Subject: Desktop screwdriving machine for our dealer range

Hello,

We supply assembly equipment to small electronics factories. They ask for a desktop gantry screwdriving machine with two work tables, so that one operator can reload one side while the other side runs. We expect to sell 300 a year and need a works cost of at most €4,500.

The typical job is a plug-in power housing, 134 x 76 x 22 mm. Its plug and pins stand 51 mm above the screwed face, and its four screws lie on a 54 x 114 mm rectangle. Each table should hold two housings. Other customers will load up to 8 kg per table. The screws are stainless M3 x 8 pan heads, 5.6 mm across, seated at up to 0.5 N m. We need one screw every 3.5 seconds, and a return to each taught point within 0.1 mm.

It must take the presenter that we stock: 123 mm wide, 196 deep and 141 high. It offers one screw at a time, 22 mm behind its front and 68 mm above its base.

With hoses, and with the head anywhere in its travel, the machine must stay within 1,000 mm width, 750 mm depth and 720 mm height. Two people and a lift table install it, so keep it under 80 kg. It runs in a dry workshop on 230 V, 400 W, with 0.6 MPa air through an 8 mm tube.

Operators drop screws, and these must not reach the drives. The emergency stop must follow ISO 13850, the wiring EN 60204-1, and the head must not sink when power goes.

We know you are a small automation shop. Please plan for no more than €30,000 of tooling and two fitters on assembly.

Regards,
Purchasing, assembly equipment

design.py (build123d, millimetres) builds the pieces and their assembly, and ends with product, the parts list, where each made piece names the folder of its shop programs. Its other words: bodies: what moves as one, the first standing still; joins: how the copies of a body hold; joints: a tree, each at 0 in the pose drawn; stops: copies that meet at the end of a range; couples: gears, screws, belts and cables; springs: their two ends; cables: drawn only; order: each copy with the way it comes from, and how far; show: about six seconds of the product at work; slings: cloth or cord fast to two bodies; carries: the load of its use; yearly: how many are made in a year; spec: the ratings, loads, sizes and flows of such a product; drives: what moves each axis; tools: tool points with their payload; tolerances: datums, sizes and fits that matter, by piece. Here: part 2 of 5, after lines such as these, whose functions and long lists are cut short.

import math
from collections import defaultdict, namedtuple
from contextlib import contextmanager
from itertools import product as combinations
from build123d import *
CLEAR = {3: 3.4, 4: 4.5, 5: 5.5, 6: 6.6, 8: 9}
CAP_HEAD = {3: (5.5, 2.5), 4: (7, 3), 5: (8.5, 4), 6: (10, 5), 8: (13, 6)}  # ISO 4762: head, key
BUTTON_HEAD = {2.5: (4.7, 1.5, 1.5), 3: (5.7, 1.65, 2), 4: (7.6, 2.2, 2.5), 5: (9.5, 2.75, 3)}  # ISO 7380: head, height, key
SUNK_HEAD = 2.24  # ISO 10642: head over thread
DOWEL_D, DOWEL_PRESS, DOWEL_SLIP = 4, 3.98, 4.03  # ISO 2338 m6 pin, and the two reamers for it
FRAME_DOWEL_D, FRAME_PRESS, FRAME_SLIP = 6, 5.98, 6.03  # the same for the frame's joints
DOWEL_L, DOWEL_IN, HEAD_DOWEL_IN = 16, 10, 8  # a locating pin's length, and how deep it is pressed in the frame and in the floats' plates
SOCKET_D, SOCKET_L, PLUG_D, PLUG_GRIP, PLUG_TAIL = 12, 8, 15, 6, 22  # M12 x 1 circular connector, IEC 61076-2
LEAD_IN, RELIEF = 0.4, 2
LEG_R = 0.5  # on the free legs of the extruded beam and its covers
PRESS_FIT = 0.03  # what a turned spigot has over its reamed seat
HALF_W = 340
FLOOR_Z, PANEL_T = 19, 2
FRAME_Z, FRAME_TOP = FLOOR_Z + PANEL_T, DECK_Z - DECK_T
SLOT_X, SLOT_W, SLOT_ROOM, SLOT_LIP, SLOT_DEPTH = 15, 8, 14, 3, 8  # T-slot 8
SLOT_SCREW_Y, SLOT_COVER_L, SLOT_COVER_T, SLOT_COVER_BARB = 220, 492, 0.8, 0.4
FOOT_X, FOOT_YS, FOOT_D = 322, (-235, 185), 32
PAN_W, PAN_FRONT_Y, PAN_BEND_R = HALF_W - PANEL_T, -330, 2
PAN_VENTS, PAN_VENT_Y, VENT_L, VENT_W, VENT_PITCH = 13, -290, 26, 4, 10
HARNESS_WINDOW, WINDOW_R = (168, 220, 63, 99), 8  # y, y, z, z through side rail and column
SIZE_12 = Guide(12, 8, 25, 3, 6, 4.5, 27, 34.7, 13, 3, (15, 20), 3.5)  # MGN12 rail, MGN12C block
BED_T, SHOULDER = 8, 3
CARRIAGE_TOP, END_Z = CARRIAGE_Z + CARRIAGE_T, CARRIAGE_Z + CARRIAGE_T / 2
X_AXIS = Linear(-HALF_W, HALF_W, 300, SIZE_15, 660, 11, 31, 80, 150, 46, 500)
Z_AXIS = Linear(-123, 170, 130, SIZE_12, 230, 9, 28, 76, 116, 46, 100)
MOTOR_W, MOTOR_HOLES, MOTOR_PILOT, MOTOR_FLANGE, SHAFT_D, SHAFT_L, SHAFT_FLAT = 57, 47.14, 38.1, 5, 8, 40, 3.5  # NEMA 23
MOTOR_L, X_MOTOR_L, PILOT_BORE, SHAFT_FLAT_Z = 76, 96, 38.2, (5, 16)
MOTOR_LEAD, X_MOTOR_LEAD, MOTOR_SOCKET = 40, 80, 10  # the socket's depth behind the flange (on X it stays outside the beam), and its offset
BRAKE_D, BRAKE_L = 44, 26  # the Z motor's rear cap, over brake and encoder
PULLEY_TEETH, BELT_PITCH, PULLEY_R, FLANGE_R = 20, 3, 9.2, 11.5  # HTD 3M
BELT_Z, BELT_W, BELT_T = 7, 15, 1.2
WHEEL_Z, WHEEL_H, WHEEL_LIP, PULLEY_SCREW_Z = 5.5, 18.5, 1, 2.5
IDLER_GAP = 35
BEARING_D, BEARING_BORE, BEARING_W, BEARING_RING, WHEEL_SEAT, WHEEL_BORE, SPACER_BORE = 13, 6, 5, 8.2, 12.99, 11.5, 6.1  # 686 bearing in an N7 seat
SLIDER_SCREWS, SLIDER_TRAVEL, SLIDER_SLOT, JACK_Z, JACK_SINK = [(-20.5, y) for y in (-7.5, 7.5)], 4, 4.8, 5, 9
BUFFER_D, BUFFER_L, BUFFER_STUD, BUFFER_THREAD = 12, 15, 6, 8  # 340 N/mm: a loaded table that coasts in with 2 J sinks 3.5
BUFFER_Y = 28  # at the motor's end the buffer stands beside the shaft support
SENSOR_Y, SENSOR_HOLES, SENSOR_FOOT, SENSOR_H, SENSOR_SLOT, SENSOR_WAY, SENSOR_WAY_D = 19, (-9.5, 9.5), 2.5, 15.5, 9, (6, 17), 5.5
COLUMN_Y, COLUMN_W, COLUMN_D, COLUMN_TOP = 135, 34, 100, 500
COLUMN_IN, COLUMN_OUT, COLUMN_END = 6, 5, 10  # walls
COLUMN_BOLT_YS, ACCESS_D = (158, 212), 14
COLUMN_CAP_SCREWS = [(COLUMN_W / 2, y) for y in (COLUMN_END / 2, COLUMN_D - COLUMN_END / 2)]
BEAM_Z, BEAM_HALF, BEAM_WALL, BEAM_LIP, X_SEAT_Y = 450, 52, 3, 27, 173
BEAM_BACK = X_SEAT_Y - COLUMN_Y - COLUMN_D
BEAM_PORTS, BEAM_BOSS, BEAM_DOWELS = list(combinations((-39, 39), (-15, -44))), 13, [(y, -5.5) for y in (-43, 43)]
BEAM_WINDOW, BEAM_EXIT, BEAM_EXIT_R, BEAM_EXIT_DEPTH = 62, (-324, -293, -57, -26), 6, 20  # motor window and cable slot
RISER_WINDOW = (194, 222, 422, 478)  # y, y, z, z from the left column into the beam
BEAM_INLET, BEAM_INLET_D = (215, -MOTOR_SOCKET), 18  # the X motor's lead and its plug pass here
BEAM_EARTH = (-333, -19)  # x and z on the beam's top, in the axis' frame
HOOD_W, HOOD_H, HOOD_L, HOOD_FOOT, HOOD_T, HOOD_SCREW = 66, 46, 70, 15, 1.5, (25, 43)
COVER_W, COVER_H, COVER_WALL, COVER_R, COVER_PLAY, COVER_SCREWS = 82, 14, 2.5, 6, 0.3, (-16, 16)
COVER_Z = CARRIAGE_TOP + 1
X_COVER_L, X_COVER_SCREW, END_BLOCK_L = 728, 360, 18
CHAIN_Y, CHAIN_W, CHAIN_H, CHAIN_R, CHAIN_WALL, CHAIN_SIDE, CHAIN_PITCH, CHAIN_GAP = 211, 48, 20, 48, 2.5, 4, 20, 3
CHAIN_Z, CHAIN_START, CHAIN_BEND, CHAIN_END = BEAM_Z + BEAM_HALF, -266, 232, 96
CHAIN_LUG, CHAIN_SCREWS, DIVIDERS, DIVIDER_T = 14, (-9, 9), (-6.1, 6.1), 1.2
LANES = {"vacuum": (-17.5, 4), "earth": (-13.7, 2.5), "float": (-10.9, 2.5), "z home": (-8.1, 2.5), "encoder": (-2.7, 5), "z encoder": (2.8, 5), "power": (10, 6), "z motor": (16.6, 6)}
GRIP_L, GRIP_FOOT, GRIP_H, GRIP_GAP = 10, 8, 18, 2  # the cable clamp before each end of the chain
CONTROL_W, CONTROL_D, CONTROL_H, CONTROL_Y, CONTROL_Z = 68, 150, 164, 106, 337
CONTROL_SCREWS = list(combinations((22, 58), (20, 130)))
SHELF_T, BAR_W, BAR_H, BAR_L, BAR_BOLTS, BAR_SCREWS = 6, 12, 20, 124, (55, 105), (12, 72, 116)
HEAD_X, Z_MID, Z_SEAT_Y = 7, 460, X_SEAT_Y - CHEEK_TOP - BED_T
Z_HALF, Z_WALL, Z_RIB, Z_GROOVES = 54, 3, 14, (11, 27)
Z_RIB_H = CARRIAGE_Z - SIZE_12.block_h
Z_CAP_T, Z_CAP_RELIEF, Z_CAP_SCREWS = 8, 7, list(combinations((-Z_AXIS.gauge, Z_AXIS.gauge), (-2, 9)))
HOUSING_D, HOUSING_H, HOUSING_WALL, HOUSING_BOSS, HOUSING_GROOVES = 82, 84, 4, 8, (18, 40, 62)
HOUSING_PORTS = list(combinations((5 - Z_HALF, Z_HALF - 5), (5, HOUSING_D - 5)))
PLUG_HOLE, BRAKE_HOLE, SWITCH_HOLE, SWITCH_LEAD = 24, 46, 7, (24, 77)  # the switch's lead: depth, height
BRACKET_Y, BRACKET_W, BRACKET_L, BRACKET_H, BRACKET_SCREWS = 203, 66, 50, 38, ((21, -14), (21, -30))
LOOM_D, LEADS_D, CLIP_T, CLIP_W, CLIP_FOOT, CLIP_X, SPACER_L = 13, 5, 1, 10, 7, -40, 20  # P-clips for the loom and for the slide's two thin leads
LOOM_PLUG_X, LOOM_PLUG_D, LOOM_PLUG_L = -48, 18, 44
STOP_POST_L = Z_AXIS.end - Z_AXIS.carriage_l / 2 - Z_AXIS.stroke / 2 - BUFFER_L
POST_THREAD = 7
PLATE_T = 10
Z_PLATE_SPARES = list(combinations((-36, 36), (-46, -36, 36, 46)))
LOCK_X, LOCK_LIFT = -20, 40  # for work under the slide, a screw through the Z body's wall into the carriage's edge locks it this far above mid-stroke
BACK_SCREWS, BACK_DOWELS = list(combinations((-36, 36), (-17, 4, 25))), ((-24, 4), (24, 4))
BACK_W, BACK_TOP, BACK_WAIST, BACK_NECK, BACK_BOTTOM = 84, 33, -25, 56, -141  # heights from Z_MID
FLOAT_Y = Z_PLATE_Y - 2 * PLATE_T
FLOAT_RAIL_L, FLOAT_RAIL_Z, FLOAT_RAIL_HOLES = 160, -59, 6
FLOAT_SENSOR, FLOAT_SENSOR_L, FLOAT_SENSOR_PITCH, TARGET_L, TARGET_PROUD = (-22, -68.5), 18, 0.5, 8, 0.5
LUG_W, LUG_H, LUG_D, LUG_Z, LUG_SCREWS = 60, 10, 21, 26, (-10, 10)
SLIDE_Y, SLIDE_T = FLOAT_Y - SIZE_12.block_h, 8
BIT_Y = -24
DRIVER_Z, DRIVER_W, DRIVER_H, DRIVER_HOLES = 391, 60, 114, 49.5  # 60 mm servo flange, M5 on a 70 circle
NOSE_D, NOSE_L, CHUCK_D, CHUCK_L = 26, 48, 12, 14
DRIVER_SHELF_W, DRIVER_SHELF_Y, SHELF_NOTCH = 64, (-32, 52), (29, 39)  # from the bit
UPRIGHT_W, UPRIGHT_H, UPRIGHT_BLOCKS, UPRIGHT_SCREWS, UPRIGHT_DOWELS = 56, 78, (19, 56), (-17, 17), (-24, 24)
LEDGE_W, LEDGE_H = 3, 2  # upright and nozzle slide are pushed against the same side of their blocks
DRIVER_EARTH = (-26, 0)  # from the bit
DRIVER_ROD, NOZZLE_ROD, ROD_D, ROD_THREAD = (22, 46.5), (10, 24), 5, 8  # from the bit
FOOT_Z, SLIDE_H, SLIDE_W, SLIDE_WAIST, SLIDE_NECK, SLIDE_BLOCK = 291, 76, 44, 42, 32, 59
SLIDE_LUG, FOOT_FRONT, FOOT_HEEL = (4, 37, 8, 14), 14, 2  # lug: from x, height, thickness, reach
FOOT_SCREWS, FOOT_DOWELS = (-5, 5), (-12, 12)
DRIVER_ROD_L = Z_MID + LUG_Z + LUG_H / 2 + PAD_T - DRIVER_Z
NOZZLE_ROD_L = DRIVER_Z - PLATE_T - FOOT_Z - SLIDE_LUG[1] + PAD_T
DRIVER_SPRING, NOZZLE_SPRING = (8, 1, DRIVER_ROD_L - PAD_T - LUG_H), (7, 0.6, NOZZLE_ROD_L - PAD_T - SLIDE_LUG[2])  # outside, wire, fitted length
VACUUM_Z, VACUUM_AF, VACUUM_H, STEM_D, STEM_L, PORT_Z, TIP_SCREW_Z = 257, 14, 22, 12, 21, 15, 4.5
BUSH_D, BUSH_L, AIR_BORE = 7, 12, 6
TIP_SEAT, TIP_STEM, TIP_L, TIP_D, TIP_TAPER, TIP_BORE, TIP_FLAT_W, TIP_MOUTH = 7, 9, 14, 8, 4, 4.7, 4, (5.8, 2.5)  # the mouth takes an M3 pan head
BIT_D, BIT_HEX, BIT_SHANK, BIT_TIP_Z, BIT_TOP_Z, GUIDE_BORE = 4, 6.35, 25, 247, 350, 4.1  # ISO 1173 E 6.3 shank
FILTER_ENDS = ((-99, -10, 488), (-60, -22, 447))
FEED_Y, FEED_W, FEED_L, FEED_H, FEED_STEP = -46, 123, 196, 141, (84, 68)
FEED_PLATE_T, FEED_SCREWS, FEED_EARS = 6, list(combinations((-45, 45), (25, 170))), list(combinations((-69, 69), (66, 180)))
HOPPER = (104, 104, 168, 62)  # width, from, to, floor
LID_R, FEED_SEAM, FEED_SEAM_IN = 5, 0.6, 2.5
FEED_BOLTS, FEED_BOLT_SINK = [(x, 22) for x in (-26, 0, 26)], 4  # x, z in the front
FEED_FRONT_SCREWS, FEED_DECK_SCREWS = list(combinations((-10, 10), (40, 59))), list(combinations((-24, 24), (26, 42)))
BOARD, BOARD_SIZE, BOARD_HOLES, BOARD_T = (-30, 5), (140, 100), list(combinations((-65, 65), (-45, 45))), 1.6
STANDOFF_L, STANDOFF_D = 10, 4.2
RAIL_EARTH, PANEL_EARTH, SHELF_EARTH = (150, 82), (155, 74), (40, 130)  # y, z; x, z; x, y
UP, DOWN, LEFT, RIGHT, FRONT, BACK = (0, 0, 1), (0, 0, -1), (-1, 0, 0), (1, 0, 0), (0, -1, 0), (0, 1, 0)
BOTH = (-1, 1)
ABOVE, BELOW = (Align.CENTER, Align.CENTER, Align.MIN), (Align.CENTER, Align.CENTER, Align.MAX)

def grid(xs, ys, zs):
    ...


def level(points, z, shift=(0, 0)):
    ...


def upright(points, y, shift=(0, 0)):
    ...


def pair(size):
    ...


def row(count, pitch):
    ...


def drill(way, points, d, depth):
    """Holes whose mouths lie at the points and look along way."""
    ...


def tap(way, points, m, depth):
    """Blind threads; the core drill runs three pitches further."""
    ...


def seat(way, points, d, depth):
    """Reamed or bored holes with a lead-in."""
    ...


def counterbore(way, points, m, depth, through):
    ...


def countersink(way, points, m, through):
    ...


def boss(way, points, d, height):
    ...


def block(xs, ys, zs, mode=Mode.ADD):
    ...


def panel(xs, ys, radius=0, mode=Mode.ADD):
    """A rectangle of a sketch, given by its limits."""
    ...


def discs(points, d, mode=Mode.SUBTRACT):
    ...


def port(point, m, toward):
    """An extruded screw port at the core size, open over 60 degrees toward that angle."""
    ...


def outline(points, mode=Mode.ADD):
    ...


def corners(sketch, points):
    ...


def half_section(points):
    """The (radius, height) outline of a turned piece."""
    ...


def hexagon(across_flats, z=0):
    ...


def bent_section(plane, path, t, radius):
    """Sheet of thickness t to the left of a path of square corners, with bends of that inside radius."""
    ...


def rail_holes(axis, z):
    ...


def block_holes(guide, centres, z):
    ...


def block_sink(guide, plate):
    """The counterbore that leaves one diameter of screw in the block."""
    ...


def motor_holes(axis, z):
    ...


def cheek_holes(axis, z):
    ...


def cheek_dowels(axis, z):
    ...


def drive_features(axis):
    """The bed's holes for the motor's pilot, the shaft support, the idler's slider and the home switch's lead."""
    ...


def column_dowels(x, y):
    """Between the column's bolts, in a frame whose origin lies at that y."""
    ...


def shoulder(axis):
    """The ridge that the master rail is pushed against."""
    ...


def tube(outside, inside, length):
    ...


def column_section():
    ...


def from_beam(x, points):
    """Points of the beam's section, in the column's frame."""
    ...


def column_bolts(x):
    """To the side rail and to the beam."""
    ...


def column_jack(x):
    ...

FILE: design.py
def column(hand):
    """Its origin is on the bench, under the front edge of the inner face."""
    end_y = X_SEAT_Y - END_Z - COLUMN_Y
    with BuildPart() as post:
        extrude(Pos(0, 0, FRAME_Z) * column_section(), COLUMN_TOP - FRAME_Z)
        drill(RIGHT, column_bolts(COLUMN_IN), CLEAR[8], COLUMN_IN)
        drill(RIGHT, column_bolts(COLUMN_W), ACCESS_D, COLUMN_OUT)
        seat(LEFT, column_dowels(0, COLUMN_Y) + from_beam(0, BEAM_DOWELS), FRAME_SLIP, COLUMN_IN)
        tap(LEFT, [(0, end_y, BEAM_Z + BUFFER_Y * (hand > 0))], 4, BUFFER_THREAD)
        drill(FRONT, grid(X_COVER_SCREW - HALF_W, 0, [BEAM_Z + z for z in COVER_SCREWS]), 4, COLUMN_END)
        tap(UP, level(COLUMN_CAP_SCREWS, COLUMN_TOP), 3, 8)
        tap(DOWN, level(COLUMN_CAP_SCREWS, FRAME_Z), 3, 8)
        if hand > 0:
            drill(RIGHT, grid(COLUMN_W, [CONTROL_Y + y - COLUMN_Y for y in BAR_BOLTS], CONTROL_Z - SHELF_T - BAR_H / 2), 5, COLUMN_OUT)
        else:
            drill(RIGHT, column_jack(COLUMN_IN), CLEAR[4], COLUMN_IN)
            drill(RIGHT, column_jack(COLUMN_W), ACCESS_D, COLUMN_OUT)
            tap(LEFT, grid(0, end_y, [BEAM_Z + SENSOR_Y + z for z in SENSOR_HOLES]), 3, 7)
            with BuildSketch(Plane.YZ):
                for window in (HARNESS_WINDOW, RISER_WINDOW):
                    panel([y - COLUMN_Y for y in window[:2]], window[2:], WINDOW_R)
            extrude(amount=COLUMN_IN, mode=Mode.SUBTRACT)
            mirror(about=Plane.YZ, mode=Mode.REPLACE)
    return post.part


def make_left_column():
    return column(-1)


def make_right_column():
    return column(1)


def make_column_cap():
    with BuildPart() as cap:
        with BuildSketch():
            panel((0, COLUMN_W), (0, COLUMN_D), 1.5)
        extrude(amount=PANEL_T)
        drill(UP, level(COLUMN_CAP_SCREWS, PANEL_T), CLEAR[3], PANEL_T)
    return cap.part


def beam_section():
    inside = BEAM_HALF - BEAM_WALL
    with BuildSketch(Plane.YZ) as section:
        panel(pair(BEAM_HALF), (BEAM_BACK, BEAM_LIP), 1)
        panel(pair(inside), (0, BEAM_LIP + 5), 1, Mode.SUBTRACT)
        fillet(corners(section, [(y, BEAM_LIP) for y in pair(inside)]), LEG_R)
        panel(pair(inside), (BEAM_BACK + BEAM_WALL + 1, -BED_T), 2, Mode.SUBTRACT)
        shoulder(X_AXIS)
        discs(BEAM_PORTS, BEAM_BOSS, Mode.ADD)
        for y, z in BEAM_PORTS:
            panel((y, math.copysign(inside + 1, y)), (z - BEAM_BOSS / 2, -BED_T if z > -20 else z + BEAM_BOSS / 2))
        for y, z in BEAM_PORTS:
            port((y, z), 8, 180 * (y > 0))
    return section.sketch


def chain_screws(end):
    """The x of the screws in an end link of the drag chain, and in the cable clamp before it."""
    return end + CHAIN_LUG / 2, end - GRIP_GAP - GRIP_L - GRIP_FOOT / 2


def chain_foot(y):
    """The screws at the drag chain's fixed end, in the beam's frame."""
    return grid(chain_screws(CHAIN_START), y, [X_SEAT_Y - CHAIN_Y + z for z in CHAIN_SCREWS])


def hood_holes(z):
    return grid([X_AXIS.motor + x for x in pair(HOOD_SCREW[0])], pair(HOOD_SCREW[1]), z)


def make_beam():
    with BuildPart() as beam:
        extrude(beam_section(), HALF_W, both=True)
        drive_features(X_AXIS)
        drill(UP, rail_holes(X_AXIS, 0) + motor_holes(X_AXIS, 0), 4, BED_T)
        for way in (LEFT, RIGHT):
            drill(way, [(way[0] * HALF_W, y, z) for y, z in BEAM_PORTS], 8, 16)
            seat(way, [(way[0] * HALF_W, y, z) for y, z in BEAM_DOWELS], FRAME_PRESS, DOWEL_IN)
        with BuildSketch(Plane.XY.offset(BEAM_BACK)):
            with Locations((X_AXIS.motor, 0)):
                RectangleRounded(BEAM_WINDOW, BEAM_WINDOW, 6)
        extrude(amount=BEAM_WALL + 1, mode=Mode.SUBTRACT)
        drill(DOWN, hood_holes(BEAM_BACK), 3, BEAM_WALL + 1)
        drill(DOWN, level([BEAM_INLET], BEAM_BACK), BEAM_INLET_D, BEAM_WALL + 1)
        with BuildSketch(Plane.XZ.offset(-BEAM_HALF)):
            panel(BEAM_EXIT[:2], BEAM_EXIT[2:], BEAM_EXIT_R)
        extrude(amount=BEAM_EXIT_DEPTH, mode=Mode.SUBTRACT)
        tap(BACK, chain_foot(BEAM_HALF), 3, 5)
        tap(BACK, upright([BEAM_EARTH], BEAM_HALF), 4, 6.5)
    return beam.part


HOOD_PATH = [(-HOOD_W / 2 - HOOD_FOOT, 0), (-HOOD_W / 2, 0), (-HOOD_W / 2, HOOD_H), (HOOD_W / 2, HOOD_H), (HOOD_W / 2, 0), (HOOD_W / 2 + HOOD_FOOT, 0)]


def make_motor_hood():
    with BuildPart() as hood:
        extrude(bent_section(Plane.YZ, HOOD_PATH, HOOD_T, HOOD_T), HOOD_L / 2, both=True)
        drill(UP, grid(pair(HOOD_SCREW[0]), pair(HOOD_SCREW[1]), HOOD_T), CLEAR[3], HOOD_T)
    return hood.part


def cover_hollow(play=0):
    """The inside of the X and Z covers; their legs end at y = 0."""
    with BuildSketch() as hollow:
        half, top = COVER_W / 2 - COVER_WALL - play, COVER_H - COVER_WALL
        panel(pair(half), (0, top))
        fillet(corners(hollow, [(y, top) for y in pair(half)]), COVER_R - COVER_WALL + play)
    return hollow.sketch


def cover_section():
    with BuildSketch(Plane.YZ) as section:
        panel(pair(COVER_W / 2), (0, COVER_H))
        fillet(corners(section, [(y, COVER_H) for y in pair(COVER_W / 2)]), COVER_R)
        add(cover_hollow(), mode=Mode.SUBTRACT)
        fillet(section.vertices().group_by(Axis.Y)[0], LEG_R)
    return section.sketch


def cover(length, screw_x):
    with BuildPart() as strip:
        extrude(cover_section(), length / 2, both=True)
        drill(UP, grid(pair(screw_x), COVER_SCREWS, COVER_H), CLEAR[4], COVER_WALL)
    return strip.part


Z_COVER_L = Z_AXIS.end - Z_AXIS.start + 2 * Z_CAP_T


def make_x_cover():
    return cover(X_COVER_L, X_COVER_SCREW)


def make_z_cover():
    return cover(Z_COVER_L, (Z_COVER_L - Z_CAP_T) / 2)


def make_cover_end():
    with BuildPart() as end:
        extrude(cover_hollow(COVER_PLAY), END_BLOCK_L)
        drill(BACK, grid(COVER_SCREWS, COVER_H - COVER_WALL, X_COVER_L / 2 - X_COVER_SCREW), CLEAR[4], COVER_H)
    return end.part


def make_controller_bar():
    with BuildPart() as bar:
        with BuildSketch():
            panel((0, BAR_W), (0, BAR_L))
        extrude(amount=BAR_H)
        drill(RIGHT, grid(BAR_W, BAR_BOLTS, BAR_H / 2), CLEAR[5], BAR_W)
        tap(UP, grid(BAR_W / 2, BAR_SCREWS, BAR_H), 4, 8)
    return bar.part


def make_controller_shelf():
    with BuildPart() as shelf:
        with BuildSketch():
            panel((0, CONTROL_W + 4), (0, CONTROL_D), 2)
        extrude(amount=SHELF_T)
        countersink(UP, grid(BAR_W / 2, BAR_SCREWS, SHELF_T), 4, SHELF_T)
        drill(UP, level(CONTROL_SCREWS, SHELF_T), CLEAR[4], SHELF_T)
        drill(DOWN, level([SHELF_EARTH], 0), 4, SHELF_T)
    return shelf.part


# ================================================================ Z module
def z_body_section():
    with BuildSketch(Plane.YZ) as section:
        panel(pair(Z_HALF), (-BED_T, COVER_Z), 1)
        panel(pair(Z_HALF - Z_WALL), (0, COVER_Z + 5), 1, Mode.SUBTRACT)
        for y in pair(Z_AXIS.gauge):
            panel((y - Z_RIB / 2, y + Z_RIB / 2), (0, Z_RIB_H))
        discs(list(combinations(pair(Z_HALF + 0.7), Z_GROOVES)), 3)
    return section.sketch


def z_body_mounts(z):
    """The screws and the dowels from the X cheeks, in the Z axis' frame."""
    return [[(BEAM_Z - Z_MID + y, -x, z) for x, y, _ in holes(X_AXIS, 0)] for holes in (cheek_holes, cheek_dowels)]


def make_z_body():
    with BuildPart() as body:
        extrude(Pos(Z_AXIS.start, 0, 0) * z_body_section(), Z_AXIS.end - Z_AXIS.start, dir=RIGHT)
        drive_features(Z_AXIS)
        tap(UP, rail_holes(Z_AXIS, Z_RIB_H), 3, 8)
        tap(DOWN, motor_holes(Z_AXIS, -BED_T), 4, 9)
        counterbore(UP, z_body_mounts(0)[0], 4, 5, BED_T)
        seat(DOWN, z_body_mounts(-BED_T)[1], DOWEL_SLIP, BED_T)
        drill(FRONT, [(LOCK_X + LOCK_LIFT, -Z_HALF, END_Z)], CLEAR[4], Z_WALL)
        for way, x in ((LEFT, Z_AXIS.start), (RIGHT, Z_AXIS.end)):
            tap(way, [(x, y, z) for y, z in Z_CAP_SCREWS], 4, 9)
    return body.part


def z_cap(top):
    """Closes the Z body and carries the cover on its nose. Its x and y are the axis' y and z; the outer face is on top."""
    with BuildPart() as cap:
        with BuildSketch():
            panel(pair(Z_HALF), (-BED_T - HOUSING_D * top, COVER_Z), 1)
            with Locations((0, COVER_Z)):
                add(cover_hollow(COVER_PLAY))
            discs([(x, COVER_Z) for x in pair(COVER_W / 2 - COVER_WALL - COVER_PLAY + Z_CAP_RELIEF / 2)], Z_CAP_RELIEF)  # room for the cutter
        extrude(amount=Z_CAP_T)
        counterbore(UP, level(Z_CAP_SCREWS, Z_CAP_T), 4, 4, Z_CAP_T)
        tap(BACK, grid(COVER_SCREWS, COVER_Z + COVER_H - COVER_WALL, Z_CAP_T / 2), 4, 9)
        drill(UP, [(BUFFER_Y * top, END_Z, Z_CAP_T)], 4, Z_CAP_T)
        if top:
            countersink(UP, [(x, -BED_T - y, Z_CAP_T) for x, y in HOUSING_PORTS], 3, Z_CAP_T)
            drill(UP, grid([x - SENSOR_Y for x in SENSOR_HOLES], END_Z, Z_CAP_T), 3, Z_CAP_T)
        else:
            counterbore(UP, [(0, JACK_Z, Z_CAP_T)], 4, 4, Z_CAP_T)
    return cap.part


def make_z_top_cap():
    return z_cap(True)


def make_z_bottom_cap():
    return z_cap(False)


def housing_section():
    with BuildSketch() as section:
        panel(pair(Z_HALF), (0, HOUSING_D), 1)
        panel(pair(Z_HALF - Z_WALL), (-5, HOUSING_D - HOUSING_WALL), 1, Mode.SUBTRACT)
        for x, y in HOUSING_PORTS:
            edge = 1 if y < HOUSING_D / 2 else HOUSING_D - 1
            panel((x - math.copysign(HOUSING_BOSS / 2 - 0.5, x), math.copysign(Z_HALF - 1, x)), (edge, y + math.copysign(HOUSING_BOSS / 2 - 0.5, y - edge)), 1)
        for x, y in HOUSING_PORTS:
            port((x, y), 3, 180 * (x > 0))
        discs(list(combinations(pair(Z_HALF + 0.7), HOUSING_GROOVES)), 3)
    return section.sketch


BRACKET_Z = CHAIN_Z + 2 * CHAIN_R
HOUSING_Y, HOUSING_Z = Z_SEAT_Y + BED_T, Z_MID + Z_AXIS.end - HOUSING_H
HOUSING_MOTOR = Z_MID + Z_AXIS.motor - HOUSING_Z
CLIP_Z = BRACKET_Z + CHAIN_H / 2 - LOOM_D / 2 - CLIP_FOOT - HOUSING_Z


def make_motor_housing():
    with BuildPart() as housing:
        extrude(housing_section(), HOUSING_H)
        drill(UP, level(HOUSING_PORTS, HOUSING_H), 3, 10)
        drill(DOWN, level(HOUSING_PORTS, 0), 3, 10)
        drill(RIGHT, [(Z_HALF, MOTOR_LEAD, HOUSING_MOTOR + MOTOR_SOCKET)], PLUG_HOLE, Z_WALL)
        drill(RIGHT, [(Z_HALF, *SWITCH_LEAD)], SWITCH_HOLE, Z_WALL)
        drill(RIGHT, [(Z_HALF, BRACKET_Y - x - HOUSING_Y, BRACKET_Z + z - HOUSING_Z) for x, z in BRACKET_SCREWS], CLEAR[4], Z_WALL)
        drill(BACK, [(0, HOUSING_D, HOUSING_MOTOR)], BRAKE_HOLE, HOUSING_WALL)
        drill(BACK, [(CLIP_X, HOUSING_D, CLIP_Z)], 4, HOUSING_WALL)
    return housing.part


def make_housing_floor():
    with BuildPart() as plate:
        with BuildSketch():
            panel(pair(Z_HALF), (0, HOUSING_D), 1)
            discs(HOUSING_PORTS, CLEAR[3])
            with Locations((0, HOUSING_D / 2)):
                with GridLocations(VENT_PITCH, 0, 7, 1):
                    SlotOverall(2 * VENT_L, VENT_W, rotation=90, mode=Mode.SUBTRACT)
        extrude(amount=PANEL_T)
    return plate.part


BRACKET_PATH = [(BRACKET_L, 0), (0, 0), (0, -BRACKET_H)]


def chain_head(z):
    """The screws at the drag chain's moving end, in the bracket's frame."""
    return grid([BRACKET_Y - CHAIN_Y + x for x in CHAIN_SCREWS], [x - HEAD_X - Z_HALF for x in chain_screws(CHAIN_END)], z)


def make_chain_bracket():
    with BuildPart() as bracket:
        extrude(bent_section(Plane.YZ, BRACKET_PATH, PANEL_T, PAN_BEND_R), BRACKET_W / 2, both=True)
        drill(BACK, upright(BRACKET_SCREWS, PANEL_T), CLEAR[4], PANEL_T)
        drill(UP, chain_head(0), CLEAR[3], PANEL_T)
    return bracket.part


def stud(z, way, length):
    """The outline of an M4 end that starts at height z, with its relief and chamfer."""
    return [(1.5, z), (1.5, z + way * RELIEF), (2, z + way * RELIEF), (2, z + way * (length - 0.5)), (1.5, z + way * length), (0, z + way * length)]


def make_stop_post():
    with BuildPart() as post:
        extrude(hexagon(BUFFER_D), STOP_POST_L)
        revolve(half_section([(0, 0), *stud(0, -1, POST_THREAD)]), Axis.Z)
        tap(UP, [(0, 0, STOP_POST_L)], 4, BUFFER_THREAD)
    return post.part


def spring(outside, wire, length):
    return tube(outside, outside - 2 * wire, length)


# ================================================================ Z slide, floats and nozzle. Plates lie with their front face on top
def z_plate_mounts(z):
    return [[(-y, x, z) for x, y, _ in holes(Z_AXIS, 0)] for holes in (cheek_holes, cheek_dowels)]


def make_z_plate():
    with BuildPart() as plate:
        with BuildSketch():
            RectangleRounded(2 * Z_HALF, Z_AXIS.carriage_l, 2)
        extrude(amount=PLATE_T)
        counterbore(UP, z_plate_mounts(PLATE_T)[0], 4, 4.5, PLATE_T)
        seat(DOWN, z_plate_mounts(0)[1], DOWEL_SLIP, PLATE_T)
        seat(UP, level(BACK_DOWELS, PLATE_T), DOWEL_PRESS, PLATE_T)
        drill(UP, level(BACK_SCREWS + Z_PLATE_SPARES, PLATE_T), 4, PLATE_T)
    return plate.part


def float_rail_holes(z):
    return grid(0, [FLOAT_RAIL_Z + y for y in row(FLOAT_RAIL_HOLES, SIZE_12.pitch)], z)


def make_back_plate():
    with BuildPart() as plate:
        with BuildSketch() as shape:
            panel(pair(BACK_W / 2), (BACK_WAIST, BACK_TOP), 2)
            panel(pair(BACK_NECK / 2), (BACK_BOTTOM, BACK_TOP - 5), 2)
            fillet(corners(shape, [(x, BACK_WAIST) for x in pair(BACK_NECK / 2)]), 6)
        extrude(amount=PLATE_T)
        counterbore(UP, level(BACK_SCREWS, PLATE_T), 4, 6, PLATE_T)
        seat(DOWN, level(BACK_DOWELS, 0), DOWEL_SLIP, PLATE_T)
        drill(UP, float_rail_holes(PLATE_T), 3, PLATE_T)
        drill(UP, grid(LUG_SCREWS, LUG_Z, PLATE_T), 4, PLATE_T)
        drill(UP, level([FLOAT_SENSOR], PLATE_T), 5, PLATE_T)  # M5 x 0.5
    return plate.part


def make_float_lug():
    with BuildPart() as lug:
        with BuildSketch():
            Rectangle(LUG_W, LUG_H)
        extrude(amount=LUG_D)
        counterbore(UP, grid(LUG_SCREWS, 0, LUG_D), 4, 4.5, LUG_D)
        drill(BACK, [(DRIVER_ROD[0], LUG_H / 2, FLOAT_Y - BIT_Y - DRIVER_ROD[1])], CLEAR[5], LUG_H)
    return lug.part


def float_block_holes(heights, z):
    return [(y, x, z) for x, y, _ in block_holes(SIZE_12, [(h, 0) for h in heights], 0)]


def ledge(ys):
    block((-SIZE_12.block_w / 2 - LEDGE_W, -SIZE_12.block_w / 2), ys, (-LEDGE_H, 0))


def make_driver_upright():
    with BuildPart() as plate:
        with BuildSketch():
            panel(pair(UPRIGHT_W / 2), (0, UPRIGHT_H))
        extrude(amount=SLIDE_T)
        ledge((0, UPRIGHT_H))
        counterbore(UP, float_block_holes(UPRIGHT_BLOCKS, SLIDE_T), 3, block_sink(SIZE_12, SLIDE_T), SLIDE_T)
        tap(FRONT, grid(UPRIGHT_SCREWS, 0, SLIDE_T / 2), 4, 9)
        seat(FRONT, grid(UPRIGHT_DOWELS, 0, SLIDE_T / 2), DOWEL_PRESS, HEAD_DOWEL_IN)
    return plate.part


SLIDE_MID = SLIDE_Y - SLIDE_T / 2 - BIT_Y
TARGET = (FLOAT_SENSOR[0], DRIVER_SHELF_Y[1], -PLATE_T / 2)


def make_driver_shelf():
    with BuildPart() as shelf:
        with BuildSketch():
            panel(pair(DRIVER_SHELF_W / 2), DRIVER_SHELF_Y, 2)
            panel(pair(SHELF_NOTCH[0] / 2), (SHELF_NOTCH[1], DRIVER_SHELF_Y[1] + 10), 3.5, Mode.SUBTRACT)
        extrude(amount=-PLATE_T)
        seat(UP, [(0, 0, 0)], NOSE_D + 0.1, PLATE_T)
        drill(UP, grid(pair(DRIVER_HOLES / 2), pair(DRIVER_HOLES / 2), 0), CLEAR[5], PLATE_T)
        counterbore(DOWN, grid(UPRIGHT_SCREWS, SLIDE_MID, -PLATE_T), 4, 5, PLATE_T)
        seat(UP, grid(UPRIGHT_DOWELS, SLIDE_MID, 0), DOWEL_SLIP, PLATE_T)
        seat(BACK, [TARGET], FRAME_PRESS, TARGET_L - TARGET_PROUD)
        drill(UP, level([DRIVER_ROD, NOZZLE_ROD, DRIVER_EARTH], 0), 4, PLATE_T)
    return shelf.part


def make_nozzle_slide():
    lug_x, lug_y, lug_t, lug_reach = SLIDE_LUG
    with BuildPart() as slide:
        with BuildSketch() as shape:
            panel(pair(SLIDE_W / 2), (SLIDE_WAIST, SLIDE_H))
            panel(pair(SLIDE_NECK / 2), (0, SLIDE_H))
            fillet(corners(shape, [(x, SLIDE_WAIST) for x in pair(SLIDE_NECK / 2)]), 5.5)
        extrude(amount=SLIDE_T)
        block((lug_x, SLIDE_NECK / 2), (lug_y, lug_y + lug_t), (SLIDE_T, SLIDE_T + lug_reach))
        ledge((SLIDE_WAIST, SLIDE_H))
        counterbore(UP, float_block_holes([SLIDE_BLOCK], SLIDE_T), 3, block_sink(SIZE_12, SLIDE_T), SLIDE_T)
        drill(BACK, [(NOZZLE_ROD[0], lug_y + lug_t, SLIDE_Y - BIT_Y - NOZZLE_ROD[1])], CLEAR[5], lug_t)
        tap(FRONT, grid(FOOT_SCREWS, 0, SLIDE_T / 2), 4, 9)
        seat(FRONT, grid(FOOT_DOWELS, 0, SLIDE_T / 2), DOWEL_PRESS, HEAD_DOWEL_IN)
    return slide.part


def make_nozzle_foot():
    with BuildPart() as foot:
        with BuildSketch():
            panel(pair(SLIDE_NECK / 2), (-FOOT_FRONT, SLIDE_Y - BIT_Y + FOOT_HEEL), 2)
        extrude(amount=-PLATE_T)
        drill(UP, [(0, 0, 0)], STEM_D, PLATE_T)  # M12 x 1
        counterbore(DOWN, grid(FOOT_SCREWS, SLIDE_MID, -PLATE_T), 4, 5, PLATE_T)
        seat(UP, grid(FOOT_DOWELS, SLIDE_MID, 0), DOWEL_SLIP, PLATE_T)
    return foot.part


def float_rod(length):
    with BuildPart() as rod:
        revolve(half_section([*stud(0, -1, ROD_THREAD)[::-1], (ROD_D / 2, 0), (ROD_D / 2, length), *stud(length, 1, ROD_THREAD)]), Axis.Z)
    return rod.part


def make_driver_rod():
    return float_rod(DRIVER_ROD_L)


def make_nozzle_rod():
    return float_rod(NOZZLE_ROD_L)


def make_driver_spring():
    return spring(*DRIVER_SPRING)


def make_nozzle_spring():
    return spring(*NOZZLE_SPRING)


VACUUM_TOP = VACUUM_H + STEM_L


def make_vacuum_body():
    """The M12 x 1 stem sets the nozzle's height; the air passes between the bore and the bit. A drift from below drives a worn bush out."""
    with BuildPart() as body:
        extrude(hexagon(VACUUM_AF), VACUUM_H)
        revolve(half_section([(0, VACUUM_H), (STEM_D / 2 - 0.8, VACUUM_H), (STEM_D / 2 - 0.8, VACUUM_H + RELIEF), (STEM_D / 2, VACUUM_H + RELIEF),
                              (STEM_D / 2, VACUUM_TOP - 0.7), (STEM_D / 2 - 0.7, VACUUM_TOP), (0, VACUUM_TOP)]), Axis.Z)
        drill(UP, [(0, 0, VACUUM_TOP)], AIR_BORE, VACUUM_TOP)
        seat(UP, [(0, 0, VACUUM_TOP)], BUSH_D, BUSH_L)
        seat(DOWN, [(0, 0, 0)], TIP_SEAT, TIP_STEM)
        drill(BACK, [(0, VACUUM_AF / 2, PORT_Z)], 5, VACUUM_AF / 2)
        drill(FRONT, [(0, -VACUUM_AF / 2, TIP_SCREW_Z)], 3, VACUUM_AF / 2)
    return body.part


def make_guide_bush():
    """It runs dry, with 0.07 of play on the bit once pressed in. The long gap is the seal, and leaks about a tenth of what the ejector draws"""
    r = (BUSH_D + PRESS_FIT) / 2
    with BuildPart() as bush:
        revolve(half_section([(GUIDE_BORE / 2, 0), (r - 0.3, 0), (r, 0.6), (r, BUSH_L), (GUIDE_BORE / 2, BUSH_L)]), Axis.Z)
    return bush.part


TIP_FLAT = TIP_SEAT / 2 - 0.3

def make_nozzle_tip():
    stem = (TIP_SEAT - 0.04) / 2
    with BuildPart() as tip:
        revolve(half_section([(0, -TIP_L), (TIP_D / 2 - 0.5, -TIP_L), (TIP_D / 2, TIP_TAPER - TIP_L), (TIP_D / 2, 0), (stem, 0), (stem, TIP_STEM - 0.8), (stem - 0.3, TIP_STEM - 0.5), (0, TIP_STEM - 0.5)]), Axis.Z)
        drill(UP, [(0, 0, TIP_STEM)], TIP_BORE, TIP_STEM + TIP_L)
        drill(DOWN, [(0, 0, -TIP_L)], *TIP_MOUTH)
        block((TIP_FLAT, TIP_D), pair(TIP_D), (TIP_SCREW_Z - TIP_FLAT_W / 2, TIP_SCREW_Z + TIP_FLAT_W / 2), Mode.SUBTRACT)
    return tip.part


def make_io_board():
    with BuildPart() as board:
        with BuildSketch():
            Rectangle(*BOARD_SIZE)
            discs(BOARD_HOLES, 3.2)
        extrude(amount=BOARD_T)
    return board.part


# ================================================================ Bought: fasteners
def hex_socket(key, top, depth):
    extrude(hexagon(key, top), -depth, mode=Mode.SUBTRACT)


def shank(m, length):
    tip = min(0.12 * m, 0.6)
    return [(0, -length), (m / 2 - tip, -length), (m / 2, tip - length)]


def make_cap_screw(m, length):
    head, key = CAP_HEAD[m]
    with BuildPart() as screw:
        revolve(half_section([*shank(m, length), (m / 2, 0), (head / 2, 0), (head / 2, 0.9 * m), (head / 2 - 0.09 * m, m), (0, m)]), Axis.Z)
        hex_socket(key, m, 0.55 * m)
    return screw.part


def make_button_screw(m, length):
    head, height, key = BUTTON_HEAD[m]
    with BuildPart() as screw:
        with BuildSketch(Plane.XZ):
            with BuildLine():
                Polyline((0.26 * head, height), (0, height), *shank(m, length), (m / 2, 0), (head / 2, 0), (head / 2, 0.15 * height))
                RadiusArc((head / 2, 0.15 * height), (0.26 * head, height), -0.6 * head)
            make_face()
        revolve(axis=Axis.Z)
        hex_socket(key, height, 0.6 * height)
    return screw.part


def make_sunk_screw(m, length):
    with BuildPart() as screw:
        revolve(half_section([*shank(m, length), (m / 2, (1 - SUNK_HEAD) * m / 2), (SUNK_HEAD * m / 2, 0), (0, 0)]), Axis.Z)
        hex_socket(BUTTON_HEAD[m][2], 0, 0.44 * m)
    return screw.part


def make_set_screw(m, length):
    with BuildPart() as screw:
        revolve(half_section([*shank(m, length), (m / 2, 0), (0, 0)]), Axis.Z)
        hex_socket(m / 2, 0, 0.39 * length)
    return screw.part


def make_dowel(d, length):
    with BuildPart() as pin:
        Cylinder(d / 2, length, align=ABOVE)
        chamfer(pin.edges().filter_by(GeomType.CIRCLE), d / 10)
    return pin.part


def make_nut(m, across_flats, height):
    with BuildPart() as nut:
        extrude(hexagon(across_flats), height)
        drill(UP, [(0, 0, height)], m, height)
    return nut.part


def make_stud(m, length):
    with BuildPart() as pin:
        Cylinder(m / 2, length, align=ABOVE)
        chamfer(pin.edges().sort_by(Axis.Z)[-1], 0.12 * m)
    return pin.part


def make_standoff():
    return tube(STANDOFF_D, 3, STANDOFF_L)


def make_hole_plug():
    with BuildPart() as plug:
        r = ACCESS_D / 2
        revolve(half_section([(0, 1.5), (r + 0.5, 1.5), (r + 1.5, 0), (r - 0.05, 0), (r - 0.05, -COLUMN_OUT), (r + 0.4, -COLUMN_OUT - 0.1), (r - 0.4, -COLUMN_OUT - 2), (r - 1, -COLUMN_OUT - 2), (r - 1, 0), (0, 0)]), Axis.Z)
    return plug.part


def make_grommet(hole, wall):
    r = hole / 2
    with BuildPart() as grommet:
        revolve(half_section([(r - 1, 1.5), (r + 0.5, 1.5), (r + 1, 0), (r, 0), (r, -wall), (r + 0.8, -wall), (r, -wall - 1.5), (r - 1, -wall - 1.5)]), Axis.Z)
    return grommet.part


def make_slot_grommet():
    length, width = BEAM_EXIT[1] - BEAM_EXIT[0], BEAM_EXIT[3] - BEAM_EXIT[2]
    with BuildPart() as grommet:
        with BuildSketch():
            RectangleRounded(length + 3, width + 3, BEAM_EXIT_R + 1.5)
        extrude(amount=1.5)
        with BuildSketch():
            RectangleRounded(length, width, BEAM_EXIT_R)
        extrude(amount=-BEAM_WALL - 2)
        with BuildSketch():
            RectangleRounded(length - 2, width - 2, BEAM_EXIT_R - 1)
        extrude(amount=2 * BEAM_WALL, both=True, mode=Mode.SUBTRACT)
    return grommet.part


def make_edge_strip(window, wall):
    """A channel that is cut to length and pressed round a window's edge"""
    length, width, lip = window[1] - window[0], window[3] - window[2], 0.8
    with BuildPart() as strip:
        with BuildSketch(Plane.XY.offset(1)):
            RectangleRounded(length + 2 * lip, width + 2 * lip, WINDOW_R + lip)
            RectangleRounded(length - 2, width - 2, WINDOW_R - 1, mode=Mode.SUBTRACT)
        extrude(amount=-wall - 2)
        with BuildSketch():
            Rectangle(2 * length, 2 * width)
            RectangleRounded(length, width, WINDOW_R, mode=Mode.SUBTRACT)
        extrude(amount=-wall, mode=Mode.SUBTRACT)
    return strip.part


def make_slot_cover():
    half, leg = SLOT_W / 2, SLOT_W / 2 - SLOT_COVER_T
    with BuildPart() as strip:
        with BuildSketch(Plane.XZ):
            outline([(0, 0), (half, 0), (half, -SLOT_LIP), (half + SLOT_COVER_BARB, -SLOT_LIP), (half - 0.2, -SLOT_LIP - 2), (leg, -SLOT_LIP - 2), (leg, -SLOT_COVER_T), (0, -SLOT_COVER_T)])
            mirror(about=Plane.YZ)
        extrude(amount=-SLOT_COVER_L)
    return strip.part


def make_foot():
    with BuildPart() as foot:
        revolve(half_section([(0, -FLOOR_Z), (FOOT_D / 2 - 2, -FLOOR_Z), (FOOT_D / 2, 0), (4, 0), (4, 14), (0, 14)]), Axis.Z)
    return foot.part


# ================================================================ Bought: guides and drives
def rail_profile(guide, play=0):
    """A rail's section with its two ball grooves."""
    with BuildSketch() as section:
        panel(pair(guide.width / 2 + play), (0, guide.height + play))
        discs([(y, 0.65 * guide.height) for y in pair(guide.width / 2 + play)], 0.3 * guide.height)
    return section.sketch


def make_rail(guide, length, holes):
    with BuildPart() as rail:
        extrude(Plane.YZ * rail_profile(guide), length / 2, both=True)
        places = grid(row(holes, guide.pitch), 0, guide.height)
        drill(UP, places, guide.screw + 0.5, guide.height)
        drill(UP, places, guide.bore, guide.depth)
    return rail.part


def make_guide_block(guide):
    steel = 0.32 * guide.block_l
    with BuildPart() as runner:
        block(pair(steel), pair(guide.block_w / 2), (guide.block_gap, guide.block_h))
        block(pair(guide.block_l / 2), pair(guide.block_w / 2 - 0.5), (guide.block_gap, guide.block_h - 0.6))
        extrude(Plane.YZ * rail_profile(guide, 0.04), guide.block_l, both=True, mode=Mode.SUBTRACT)
        drill(UP, block_holes(guide, [(0, 0)], guide.block_h), guide.screw, guide.tap_depth)
    return runner.part


BRAKE_SOCKET = (0, 0, -MOTOR_L - BRAKE_L - SOCKET_L)


def motor_socket(lead):
    return (MOTOR_W / 2 + SOCKET_L, MOTOR_SOCKET, -lead)


def make_stepper(length, lead, brake=False):
    corner = list(combinations(pair(MOTOR_HOLES / 2), repeat=2))
    with BuildPart() as motor:
        with BuildSketch():
            RectangleRounded(MOTOR_W, MOTOR_W, 4)
        extrude(amount=-length)
        with BuildSketch(Plane.XY.offset(-MOTOR_FLANGE)):
            with Locations(*[(1.15 * x, 1.15 * y) for x, y in corner]):
                RectangleRounded(17, 17, 4.5)
        extrude(amount=-length, mode=Mode.SUBTRACT)
        boss(UP, [(0, 0, 0)], MOTOR_PILOT, 1.6)
        chamfer(motor.edges().sort_by(Axis.Z)[-1], LEAD_IN)
        boss(LEFT, [motor_socket(lead)], SOCKET_D, SOCKET_L)
        if brake:
            boss(DOWN, [(0, 0, -length)], BRAKE_D, BRAKE_L)
            boss(UP, [BRAKE_SOCKET], SOCKET_D, SOCKET_L)
        drill(UP, level(corner, 0), 4.8, MOTOR_FLANGE)
        drill(UP, [(0, 0, 1.6)], SHAFT_D + 0.06, 46.7)
    return motor.part


def make_stepper_shaft():
    with BuildPart() as shaft:
        with Locations((0, 0, SHAFT_L)):
            Cylinder(SHAFT_D / 2, SHAFT_L + 45, align=BELOW)
        block((SHAFT_FLAT, SHAFT_D), pair(SHAFT_D), SHAFT_FLAT_Z, Mode.SUBTRACT)
    return shaft.part


def make_lead_plug():
    """Its origin is at the socket's mouth."""
    r = PLUG_D / 2
    with BuildPart() as plug:
        revolve(half_section([(SOCKET_D / 2, -PLUG_GRIP), (r, -PLUG_GRIP), (r, 4), (r - 1, 4), (r - 1, 14), (4.5, PLUG_TAIL), (0, PLUG_TAIL), (0, 0), (SOCKET_D / 2, 0)]), Axis.Z)
    return plug.part


def pulley_teeth(z):
    with BuildSketch(Plane.XY.offset(z)) as teeth:
        Circle(PULLEY_R)
        with PolarLocations(PULLEY_R - 0.3, PULLEY_TEETH):
            Circle(0.9, mode=Mode.SUBTRACT)
    return teeth.sketch


def make_pulley():
    low, high = WHEEL_Z + WHEEL_LIP, BELT_Z + BELT_W + 0.5
    with BuildPart() as pulley:
        extrude(pulley_teeth(low), high - low)
        boss(UP, [(0, 0, WHEEL_Z), (0, 0, high)], 2 * FLANGE_R, WHEEL_LIP)
        boss(DOWN, [(0, 0, WHEEL_Z)], 18, 6.5)
        drill(UP, [(0, 0, high + WHEEL_LIP)], SHAFT_D, 30)
        drill(RIGHT, [(9, 0, PULLEY_SCREW_Z)], 4, 9)
        drill(BACK, [(0, 9, PULLEY_SCREW_Z)], 4, 9)
    return pulley.part


def make_idler_wheel():
    top = WHEEL_H - 1.5
    with BuildPart() as wheel:
        extrude(pulley_teeth(WHEEL_LIP), top - WHEEL_LIP)
        boss(UP, [(0, 0, 0)], 2 * FLANGE_R, WHEEL_LIP)
        boss(UP, [(0, 0, top)], 2 * FLANGE_R, WHEEL_H - top)
        drill(UP, [(0, 0, WHEEL_H)], WHEEL_BORE, WHEEL_H)
        seat(DOWN, [(0, 0, 0)], WHEEL_SEAT, WHEEL_H - WHEEL_LIP)
    return wheel.part


def belt_span(axis):
    return axis.motor - axis.start - IDLER_GAP


def make_belt(axis):
    with BuildPart() as belt:
        with BuildSketch():
            SlotCenterToCenter(belt_span(axis), 2 * (PULLEY_R + BELT_T))
            SlotCenterToCenter(belt_span(axis), 2 * PULLEY_R, mode=Mode.SUBTRACT)
        extrude(amount=BELT_W)
    return belt.part


def make_inner_ring():
    return tube(BEARING_RING, BEARING_BORE, BEARING_W)


def make_outer_ring():
    return tube(BEARING_D, BEARING_RING + 0.1, BEARING_W)


def make_buffer():
    with BuildPart() as buffer:
        Cylinder(BUFFER_D / 2, BUFFER_L, align=ABOVE)
        fillet(buffer.edges().sort_by(Axis.Z)[-1], 1.5)
        Cylinder(2, BUFFER_STUD, align=BELOW)
    return buffer.part


def make_home_switch():
    with BuildPart() as switch:
        block(pair(3), pair(12.7), (0, SENSOR_FOOT))
        block(pair(3), pair(6.7), (0, SENSOR_H))
        block(pair(3), pair(2.5), (SENSOR_H - SENSOR_SLOT, SENSOR_H), Mode.SUBTRACT)
        block((-9, -3), pair(4), (0, 4))
        block((-9, -5), pair(4), (0, 9))
        drill(UP, grid(0, SENSOR_HOLES, SENSOR_FOOT), 3.2, SENSOR_FOOT)
    return switch.part


def make_float_switch():
    with BuildPart() as switch:
        Cylinder(2.5, FLOAT_SENSOR_L, align=BELOW)
        chamfer(switch.edges().filter_by(GeomType.CIRCLE), 0.3)
    return switch.part


def make_drag_chain():
    """Its origin is the middle of the bend."""
    low, high, inner = CHAIN_BEND - CHAIN_START, CHAIN_BEND - CHAIN_END, CHAIN_W / 2 - CHAIN_SIDE
    turns = round(math.pi * CHAIN_R / CHAIN_PITCH)
    pins = [Pos(-x, 0, -CHAIN_R) * Rot(0, 180, 0) for x in range(CHAIN_PITCH, low - CHAIN_PITCH, CHAIN_PITCH)]
    pins += [Rot(0, 180 * k / turns, 0) * Pos(0, 0, CHAIN_R) for k in range(turns + 1)]
    pins += [Pos(-x, 0, CHAIN_R) for x in range(CHAIN_PITCH, high - CHAIN_PITCH, CHAIN_PITCH)]

    def band(half):
        with BuildSketch(Plane.XZ) as side:
            Circle(CHAIN_R + half)
            Circle(CHAIN_R - half, mode=Mode.SUBTRACT)
            panel((-2 * CHAIN_R, 0), pair(2 * CHAIN_R), mode=Mode.SUBTRACT)
            panel((-low, 0), (-CHAIN_R - half, -CHAIN_R + half))
            panel((-high, 0), (CHAIN_R - half, CHAIN_R + half))
        return side.sketch

    with BuildPart() as chain:
        extrude(band(CHAIN_H / 2), CHAIN_W / 2, both=True)
        extrude(band(CHAIN_H / 2 - CHAIN_WALL), inner, both=True, mode=Mode.SUBTRACT)
        for y in DIVIDERS:
            extrude(Pos(0, y, 0) * band(CHAIN_H / 2 - CHAIN_WALL), DIVIDER_T / 2, both=True)
        with Locations(*pins):
            Box(CHAIN_GAP, 2 * inner, CHAIN_H + 2, mode=Mode.SUBTRACT)
        with Locations(*[pin * Pos(0, 0, -CHAIN_H / 2) for pin in pins]):
            Box(5, CHAIN_W, 5, rotation=(0, 45, 0), mode=Mode.SUBTRACT)
        with Locations(*[pin * Pos(0, y, 0) for pin in pins for y in pair(CHAIN_W / 2)]):
            Cylinder(2.5, 2, rotation=(90, 0, 0), mode=Mode.SUBTRACT)
        with Locations(*[pin * Pos(CHAIN_PITCH / 3, y, 0) for pin in pins for y in pair(CHAIN_W / 2)]):
            Box(0.8, 1.2, CHAIN_H + 2, mode=Mode.SUBTRACT)  # the seam where two links overlap
        for x, z in ((-low, -CHAIN_R), (-high, CHAIN_R)):
            block((x, x + CHAIN_LUG), pair(inner), (z - CHAIN_H / 2 + CHAIN_WALL, z + CHAIN_H), Mode.SUBTRACT)
            drill(UP, grid(x + CHAIN_LUG / 2, CHAIN_SCREWS, z), CLEAR[3], CHAIN_H)
    return chain.part


def make_cable_clamp():
    """Split rubber inserts grip each line; the origin is under the face toward the chain."""
    with BuildPart() as clamp:
        block((-GRIP_L, 0), pair(CHAIN_W / 2), (0, GRIP_H))
        block((-GRIP_L - GRIP_FOOT, -GRIP_L), pair(CHAIN_W / 2), (0, CHAIN_WALL))
        for y, d in LANES.values():
            drill(RIGHT, [(0, y, CHAIN_H / 2)], d, GRIP_L)
        drill(UP, grid(-GRIP_L - GRIP_FOOT / 2, CHAIN_SCREWS, CHAIN_WALL), CLEAR[3], CHAIN_WALL)
    return clamp.part


def clip_eye(d):
    return (0, d / 2 + CLIP_FOOT, d / 2 + CLIP_T)


def make_clip(d):
    eye = clip_eye(d)[1:]
    with BuildPart() as clip:
        with BuildSketch(Plane.YZ):
            panel((-CLIP_W / 2, eye[0]), (0, 2 * CLIP_T))
            discs([eye], d + 2 * CLIP_T, Mode.ADD)
            discs([eye], d)
        extrude(amount=CLIP_W / 2, both=True)
        drill(UP, [(0, 0, 2 * CLIP_T)], CLEAR[4], 2 * CLIP_T)
    return clip.part


def make_clip_spacer():
    with BuildPart() as spacer:
        extrude(hexagon(7), SPACER_L)
        Cylinder(2, 6, align=BELOW)
        drill(UP, [(0, 0, SPACER_L)], 4, 8)
    return spacer.part


def make_loom_plug():
    r, ring = LOOM_PLUG_D / 2, (LOOM_PLUG_L / 2 - 6, LOOM_PLUG_L / 2 + 6)
    with BuildPart() as plug:
        revolve(half_section([(0, 0), (r - 2, 0), (r - 1, 6), (r - 1, ring[0]), (r, ring[0]), (r, ring[1]), (r - 1, ring[1]), (r - 1, LOOM_PLUG_L - 6),
                              (r - 2, LOOM_PLUG_L), (0, LOOM_PLUG_L)]), Axis.Z)
    return plug.part


# ================================================================ Bought: driver, bit and vacuum line
DRIVER_FRONT_SCREWS = [(x, -DRIVER_W / 2, z) for x in (-26, 26) for z in (11, 109)] + [(-15, -DRIVER_W / 2 - 1.5, 74), (26, -DRIVER_W / 2, 76)]
DRIVER_SIDE_SCREWS = [(-DRIVER_W / 2, y, z) for y, z in ((2, 102), (-4, 52))]
DRIVER_LEADS = ((18, 26), (18, 80))  # y, z of the power and the encoder gland


def make_driver_case():
    half = DRIVER_W / 2
    with BuildPart() as case:
        with BuildSketch():
            RectangleRounded(DRIVER_W, DRIVER_W, 1)
        extrude(amount=DRIVER_H)
        block((-19, 22), (-half - 1.5, -half), (2, DRIVER_H))
        block((-half, -half + 0.6), pair(half), (68, 69), Mode.SUBTRACT)
        boss(LEFT, [(-half, y, z) for y, z in DRIVER_LEADS], 10, 3)
        drill(DOWN, grid(pair(DRIVER_HOLES / 2), pair(DRIVER_HOLES / 2), 0), 5, 8)
        drill(FRONT, DRIVER_FRONT_SCREWS, 2.5, 5)
        drill(LEFT, DRIVER_SIDE_SCREWS, 2.5, 5)
        drill(DOWN, [(0, 0, 0)], CHUCK_D + 0.06, 60.1)
    return case.part


def make_driver_top():
    with BuildPart() as lid:
        with BuildSketch():
            panel((-21, 25), pair(DRIVER_W / 2 - 2), 5)
        extrude(amount=2)
    return lid.part


def make_driver_nose():
    with BuildPart() as nose:
        Cylinder(NOSE_D / 2, NOSE_L, align=BELOW)
        chamfer(nose.edges().sort_by(Axis.Z)[0], 2)
        drill(UP, [(0, 0, 0)], CHUCK_D + 0.06, NOSE_L)
    return nose.part


BIT_GROOVE = 9.5


def make_driver_spindle():
    bottom, floor = -NOSE_L - CHUCK_L, BIT_TOP_Z - DRIVER_Z
    with BuildPart() as spindle:
        with Locations((0, 0, bottom)):
            Cylinder(CHUCK_D / 2, 60 - bottom, align=ABOVE)
        extrude(hexagon(BIT_HEX + 0.06, bottom), floor - bottom, mode=Mode.SUBTRACT)
        with Locations((0, BIT_HEX / 2 + 0.9, floor - BIT_GROOVE)):
            Sphere(1.5)  # the locking ball
    return spindle.part


def make_bit():
    length = BIT_TOP_Z - BIT_TIP_Z
    with BuildPart() as bit:
        extrude(hexagon(BIT_HEX), -BIT_SHANK)
        with Locations((0, 0, -BIT_GROOVE)):
            Torus(BIT_HEX / 2 + 0.9, 1.55, mode=Mode.SUBTRACT)
        revolve(half_section([(0, -BIT_SHANK), (BIT_D / 2, -BIT_SHANK), (BIT_D / 2, 3 - length), (0.6, -length), (0, -length)]), Axis.Z)
        with BuildSketch(Plane.XY.offset(-length)):
            with GridLocations(2.8, 2.8, 2, 2):
                Rectangle(2, 2)
        extrude(amount=5, mode=Mode.SUBTRACT)
    return bit.part


ELBOW_REACH, ELBOW_WAY, ELBOW_L = 15, Vector(0, -1, 2).normalized(), 13
ELBOW_MOUTH = Vector(-ELBOW_REACH, 0, 0) + ELBOW_WAY * ELBOW_L


def make_elbow():
    with BuildPart() as elbow:
        boss(RIGHT, [(0, 0, 0)], 5, 4)
        boss(LEFT, [(0, 0, 0)], 10.4, ELBOW_REACH + 5.5)
        boss(ELBOW_WAY, [(-ELBOW_REACH, 0, 0)], 9.6, ELBOW_L)
        drill(RIGHT, [(4, 0, 0)], 2.4, ELBOW_REACH + 5)
        drill(ELBOW_WAY, [ELBOW_MOUTH], 4.1, ELBOW_L)
    return elbow.part


def make_elbow_ring():
    return tube(11, 4.1, 2.5)


FILTER_L = round(math.dist(*FILTER_ENDS))


def make_line_filter():
    steps = [(5, 0), (5, 6), (7.5, 6), (7.5, 10), (7, 10), (7, 11.5), (8, 11.5), (8, 38), (7, 38), (7, 39.5), (7.5, 39.5), (7.5, FILTER_L - 6), (5, FILTER_L - 6), (5, FILTER_L)]
    with BuildPart() as case:
        revolve(half_section([(2.05, 0), *steps, (2.05, FILTER_L)]), Axis.Z)
    return case.part


# ================================================================ Bought: presenter, torque controller and the work
STEP_Y, STEP_Z = FEED_STEP
PICK_Y = BIT_Y - FEED_Y
LID = ((-HOPPER[0] / 2 - 2, HOPPER[0] / 2 + 2), (HOPPER[1] - 2, HOPPER[2] + 2))
FEED_EYES = [((x - 8, x + 8), (0, 18)) for x in (-26, 26)]


def make_presenter_case():
    shape = [(0, 0), (FEED_L, 0), (FEED_L, FEED_H), (STEP_Y, FEED_H), (STEP_Y, STEP_Z), (0, STEP_Z)]
    with BuildPart() as case:
        with BuildSketch(Plane.YZ) as side:
            outline(shape)
            fillet(corners(side, shape[2:]), 7)
        extrude(amount=FEED_W / 2, both=True)
        block(pair(HOPPER[0] / 2), HOPPER[1:3], (HOPPER[3], FEED_H), Mode.SUBTRACT)
        with Locations((0, 0, FEED_H - 2)):
            add(make_presenter_lid(), mode=Mode.SUBTRACT)
        seam = offset(side.sketch, -FEED_SEAM_IN, mode=Mode.PRIVATE) - offset(side.sketch, -FEED_SEAM_IN - FEED_SEAM, mode=Mode.PRIVATE)
        for x in pair(FEED_W / 2):  # the side covers' seams
            extrude(Pos(x, 0, 0) * seam, FEED_SEAM, both=True, mode=Mode.SUBTRACT)
        block(pair(36), (0, 48), (STEP_Z - 6, STEP_Z), Mode.SUBTRACT)
        block(pair(14), (0, 2), (36, STEP_Z), Mode.SUBTRACT)
        block(pair(12), (48, HOPPER[1]), (STEP_Z - 6, STEP_Z + 36), Mode.SUBTRACT)
        drill(FRONT, upright(FEED_BOLTS, 0), 9, FEED_BOLT_SINK)
        drill(FRONT, upright(FEED_BOLTS, FEED_BOLT_SINK), 3, 7)
        drill(FRONT, upright(FEED_FRONT_SCREWS, 2), 2.5, 5)
        drill(DOWN, level(FEED_SCREWS, 0), 4, 9)
        drill(LEFT, [(-FEED_W / 2, y, z) for y, z in ((14, 58), (14, 12), (94, 130), (184, 130), (184, 12))], 4.6, 1)
    return case.part


def make_presenter_track():
    """Rail sides, hold-down plate, escapement deck with its notched disc, and the front plate."""
    floor = STEP_Z - 6
    with BuildPart() as track:
        block(pair(36), (0, 48), (floor, STEP_Z - 1))
        for xs, ys in FEED_EYES:
            block(xs, ys, (floor + 1, STEP_Z), Mode.SUBTRACT)
        block(pair(14), (0, 2), (36, floor))
        block(pair(5), (0, 2), (floor - 10, floor), Mode.SUBTRACT)
        with BuildSketch(Plane.XY.offset(STEP_Z - 1)):
            with Locations((0, PICK_Y + 10)):
                Circle(13)
                with PolarLocations(12, 4):
                    SlotOverall(7, 3.2, mode=Mode.SUBTRACT)
        extrude(amount=2)
        for side in BOTH:
            block((side * 1.6, side * 4), (46, HOPPER[2]), (floor, STEP_Z + 1))
        block(pair(10), (50, STEP_Y + 14), (STEP_Z + 4, STEP_Z + 6))
        block((8, 10), (50, STEP_Y + 14), (floor, STEP_Z + 30))
        block((4, 10), (50, STEP_Y + 14), (floor, floor + 2))
        block((-10, 10), (58, 76), (STEP_Z + 18, STEP_Z + 20))
        boss(UP, [(0, 67, STEP_Z + 20)], 7, 4)
        drill(FRONT, upright(FEED_FRONT_SCREWS, 0), 2.9, 2)
        drill(UP, level(FEED_DECK_SCREWS, STEP_Z - 1), 2.5, 5)
    return track.part


def make_presenter_eye():
    with BuildPart() as eye:
        block(pair(8), FEED_EYES[0][1], (0, 9))
    return eye.part


def make_presenter_sensor():
    with BuildPart() as sensor:
        block((-10, -2), (STEP_Y - 12, STEP_Y), (STEP_Z + 6, STEP_Z + 16))
    return sensor.part


def make_presenter_brush():
    with BuildPart() as brush:
        boss(BACK, [(0, HOPPER[1], 0)], 6, HOPPER[2] - HOPPER[1])
        block((-4, 4), (HOPPER[1] + 4, HOPPER[1] + 44), (-30, 4))
        block((-1, 1), (HOPPER[1] + 6, HOPPER[1] + 42), (-46, -30))
    return brush.part


def make_presenter_lid():
    with BuildPart() as lid:
        with BuildSketch():
            panel(*LID, LID_R)
        extrude(amount=2)
    return lid.part


SCREEN = ((13, 55), (94, 146))
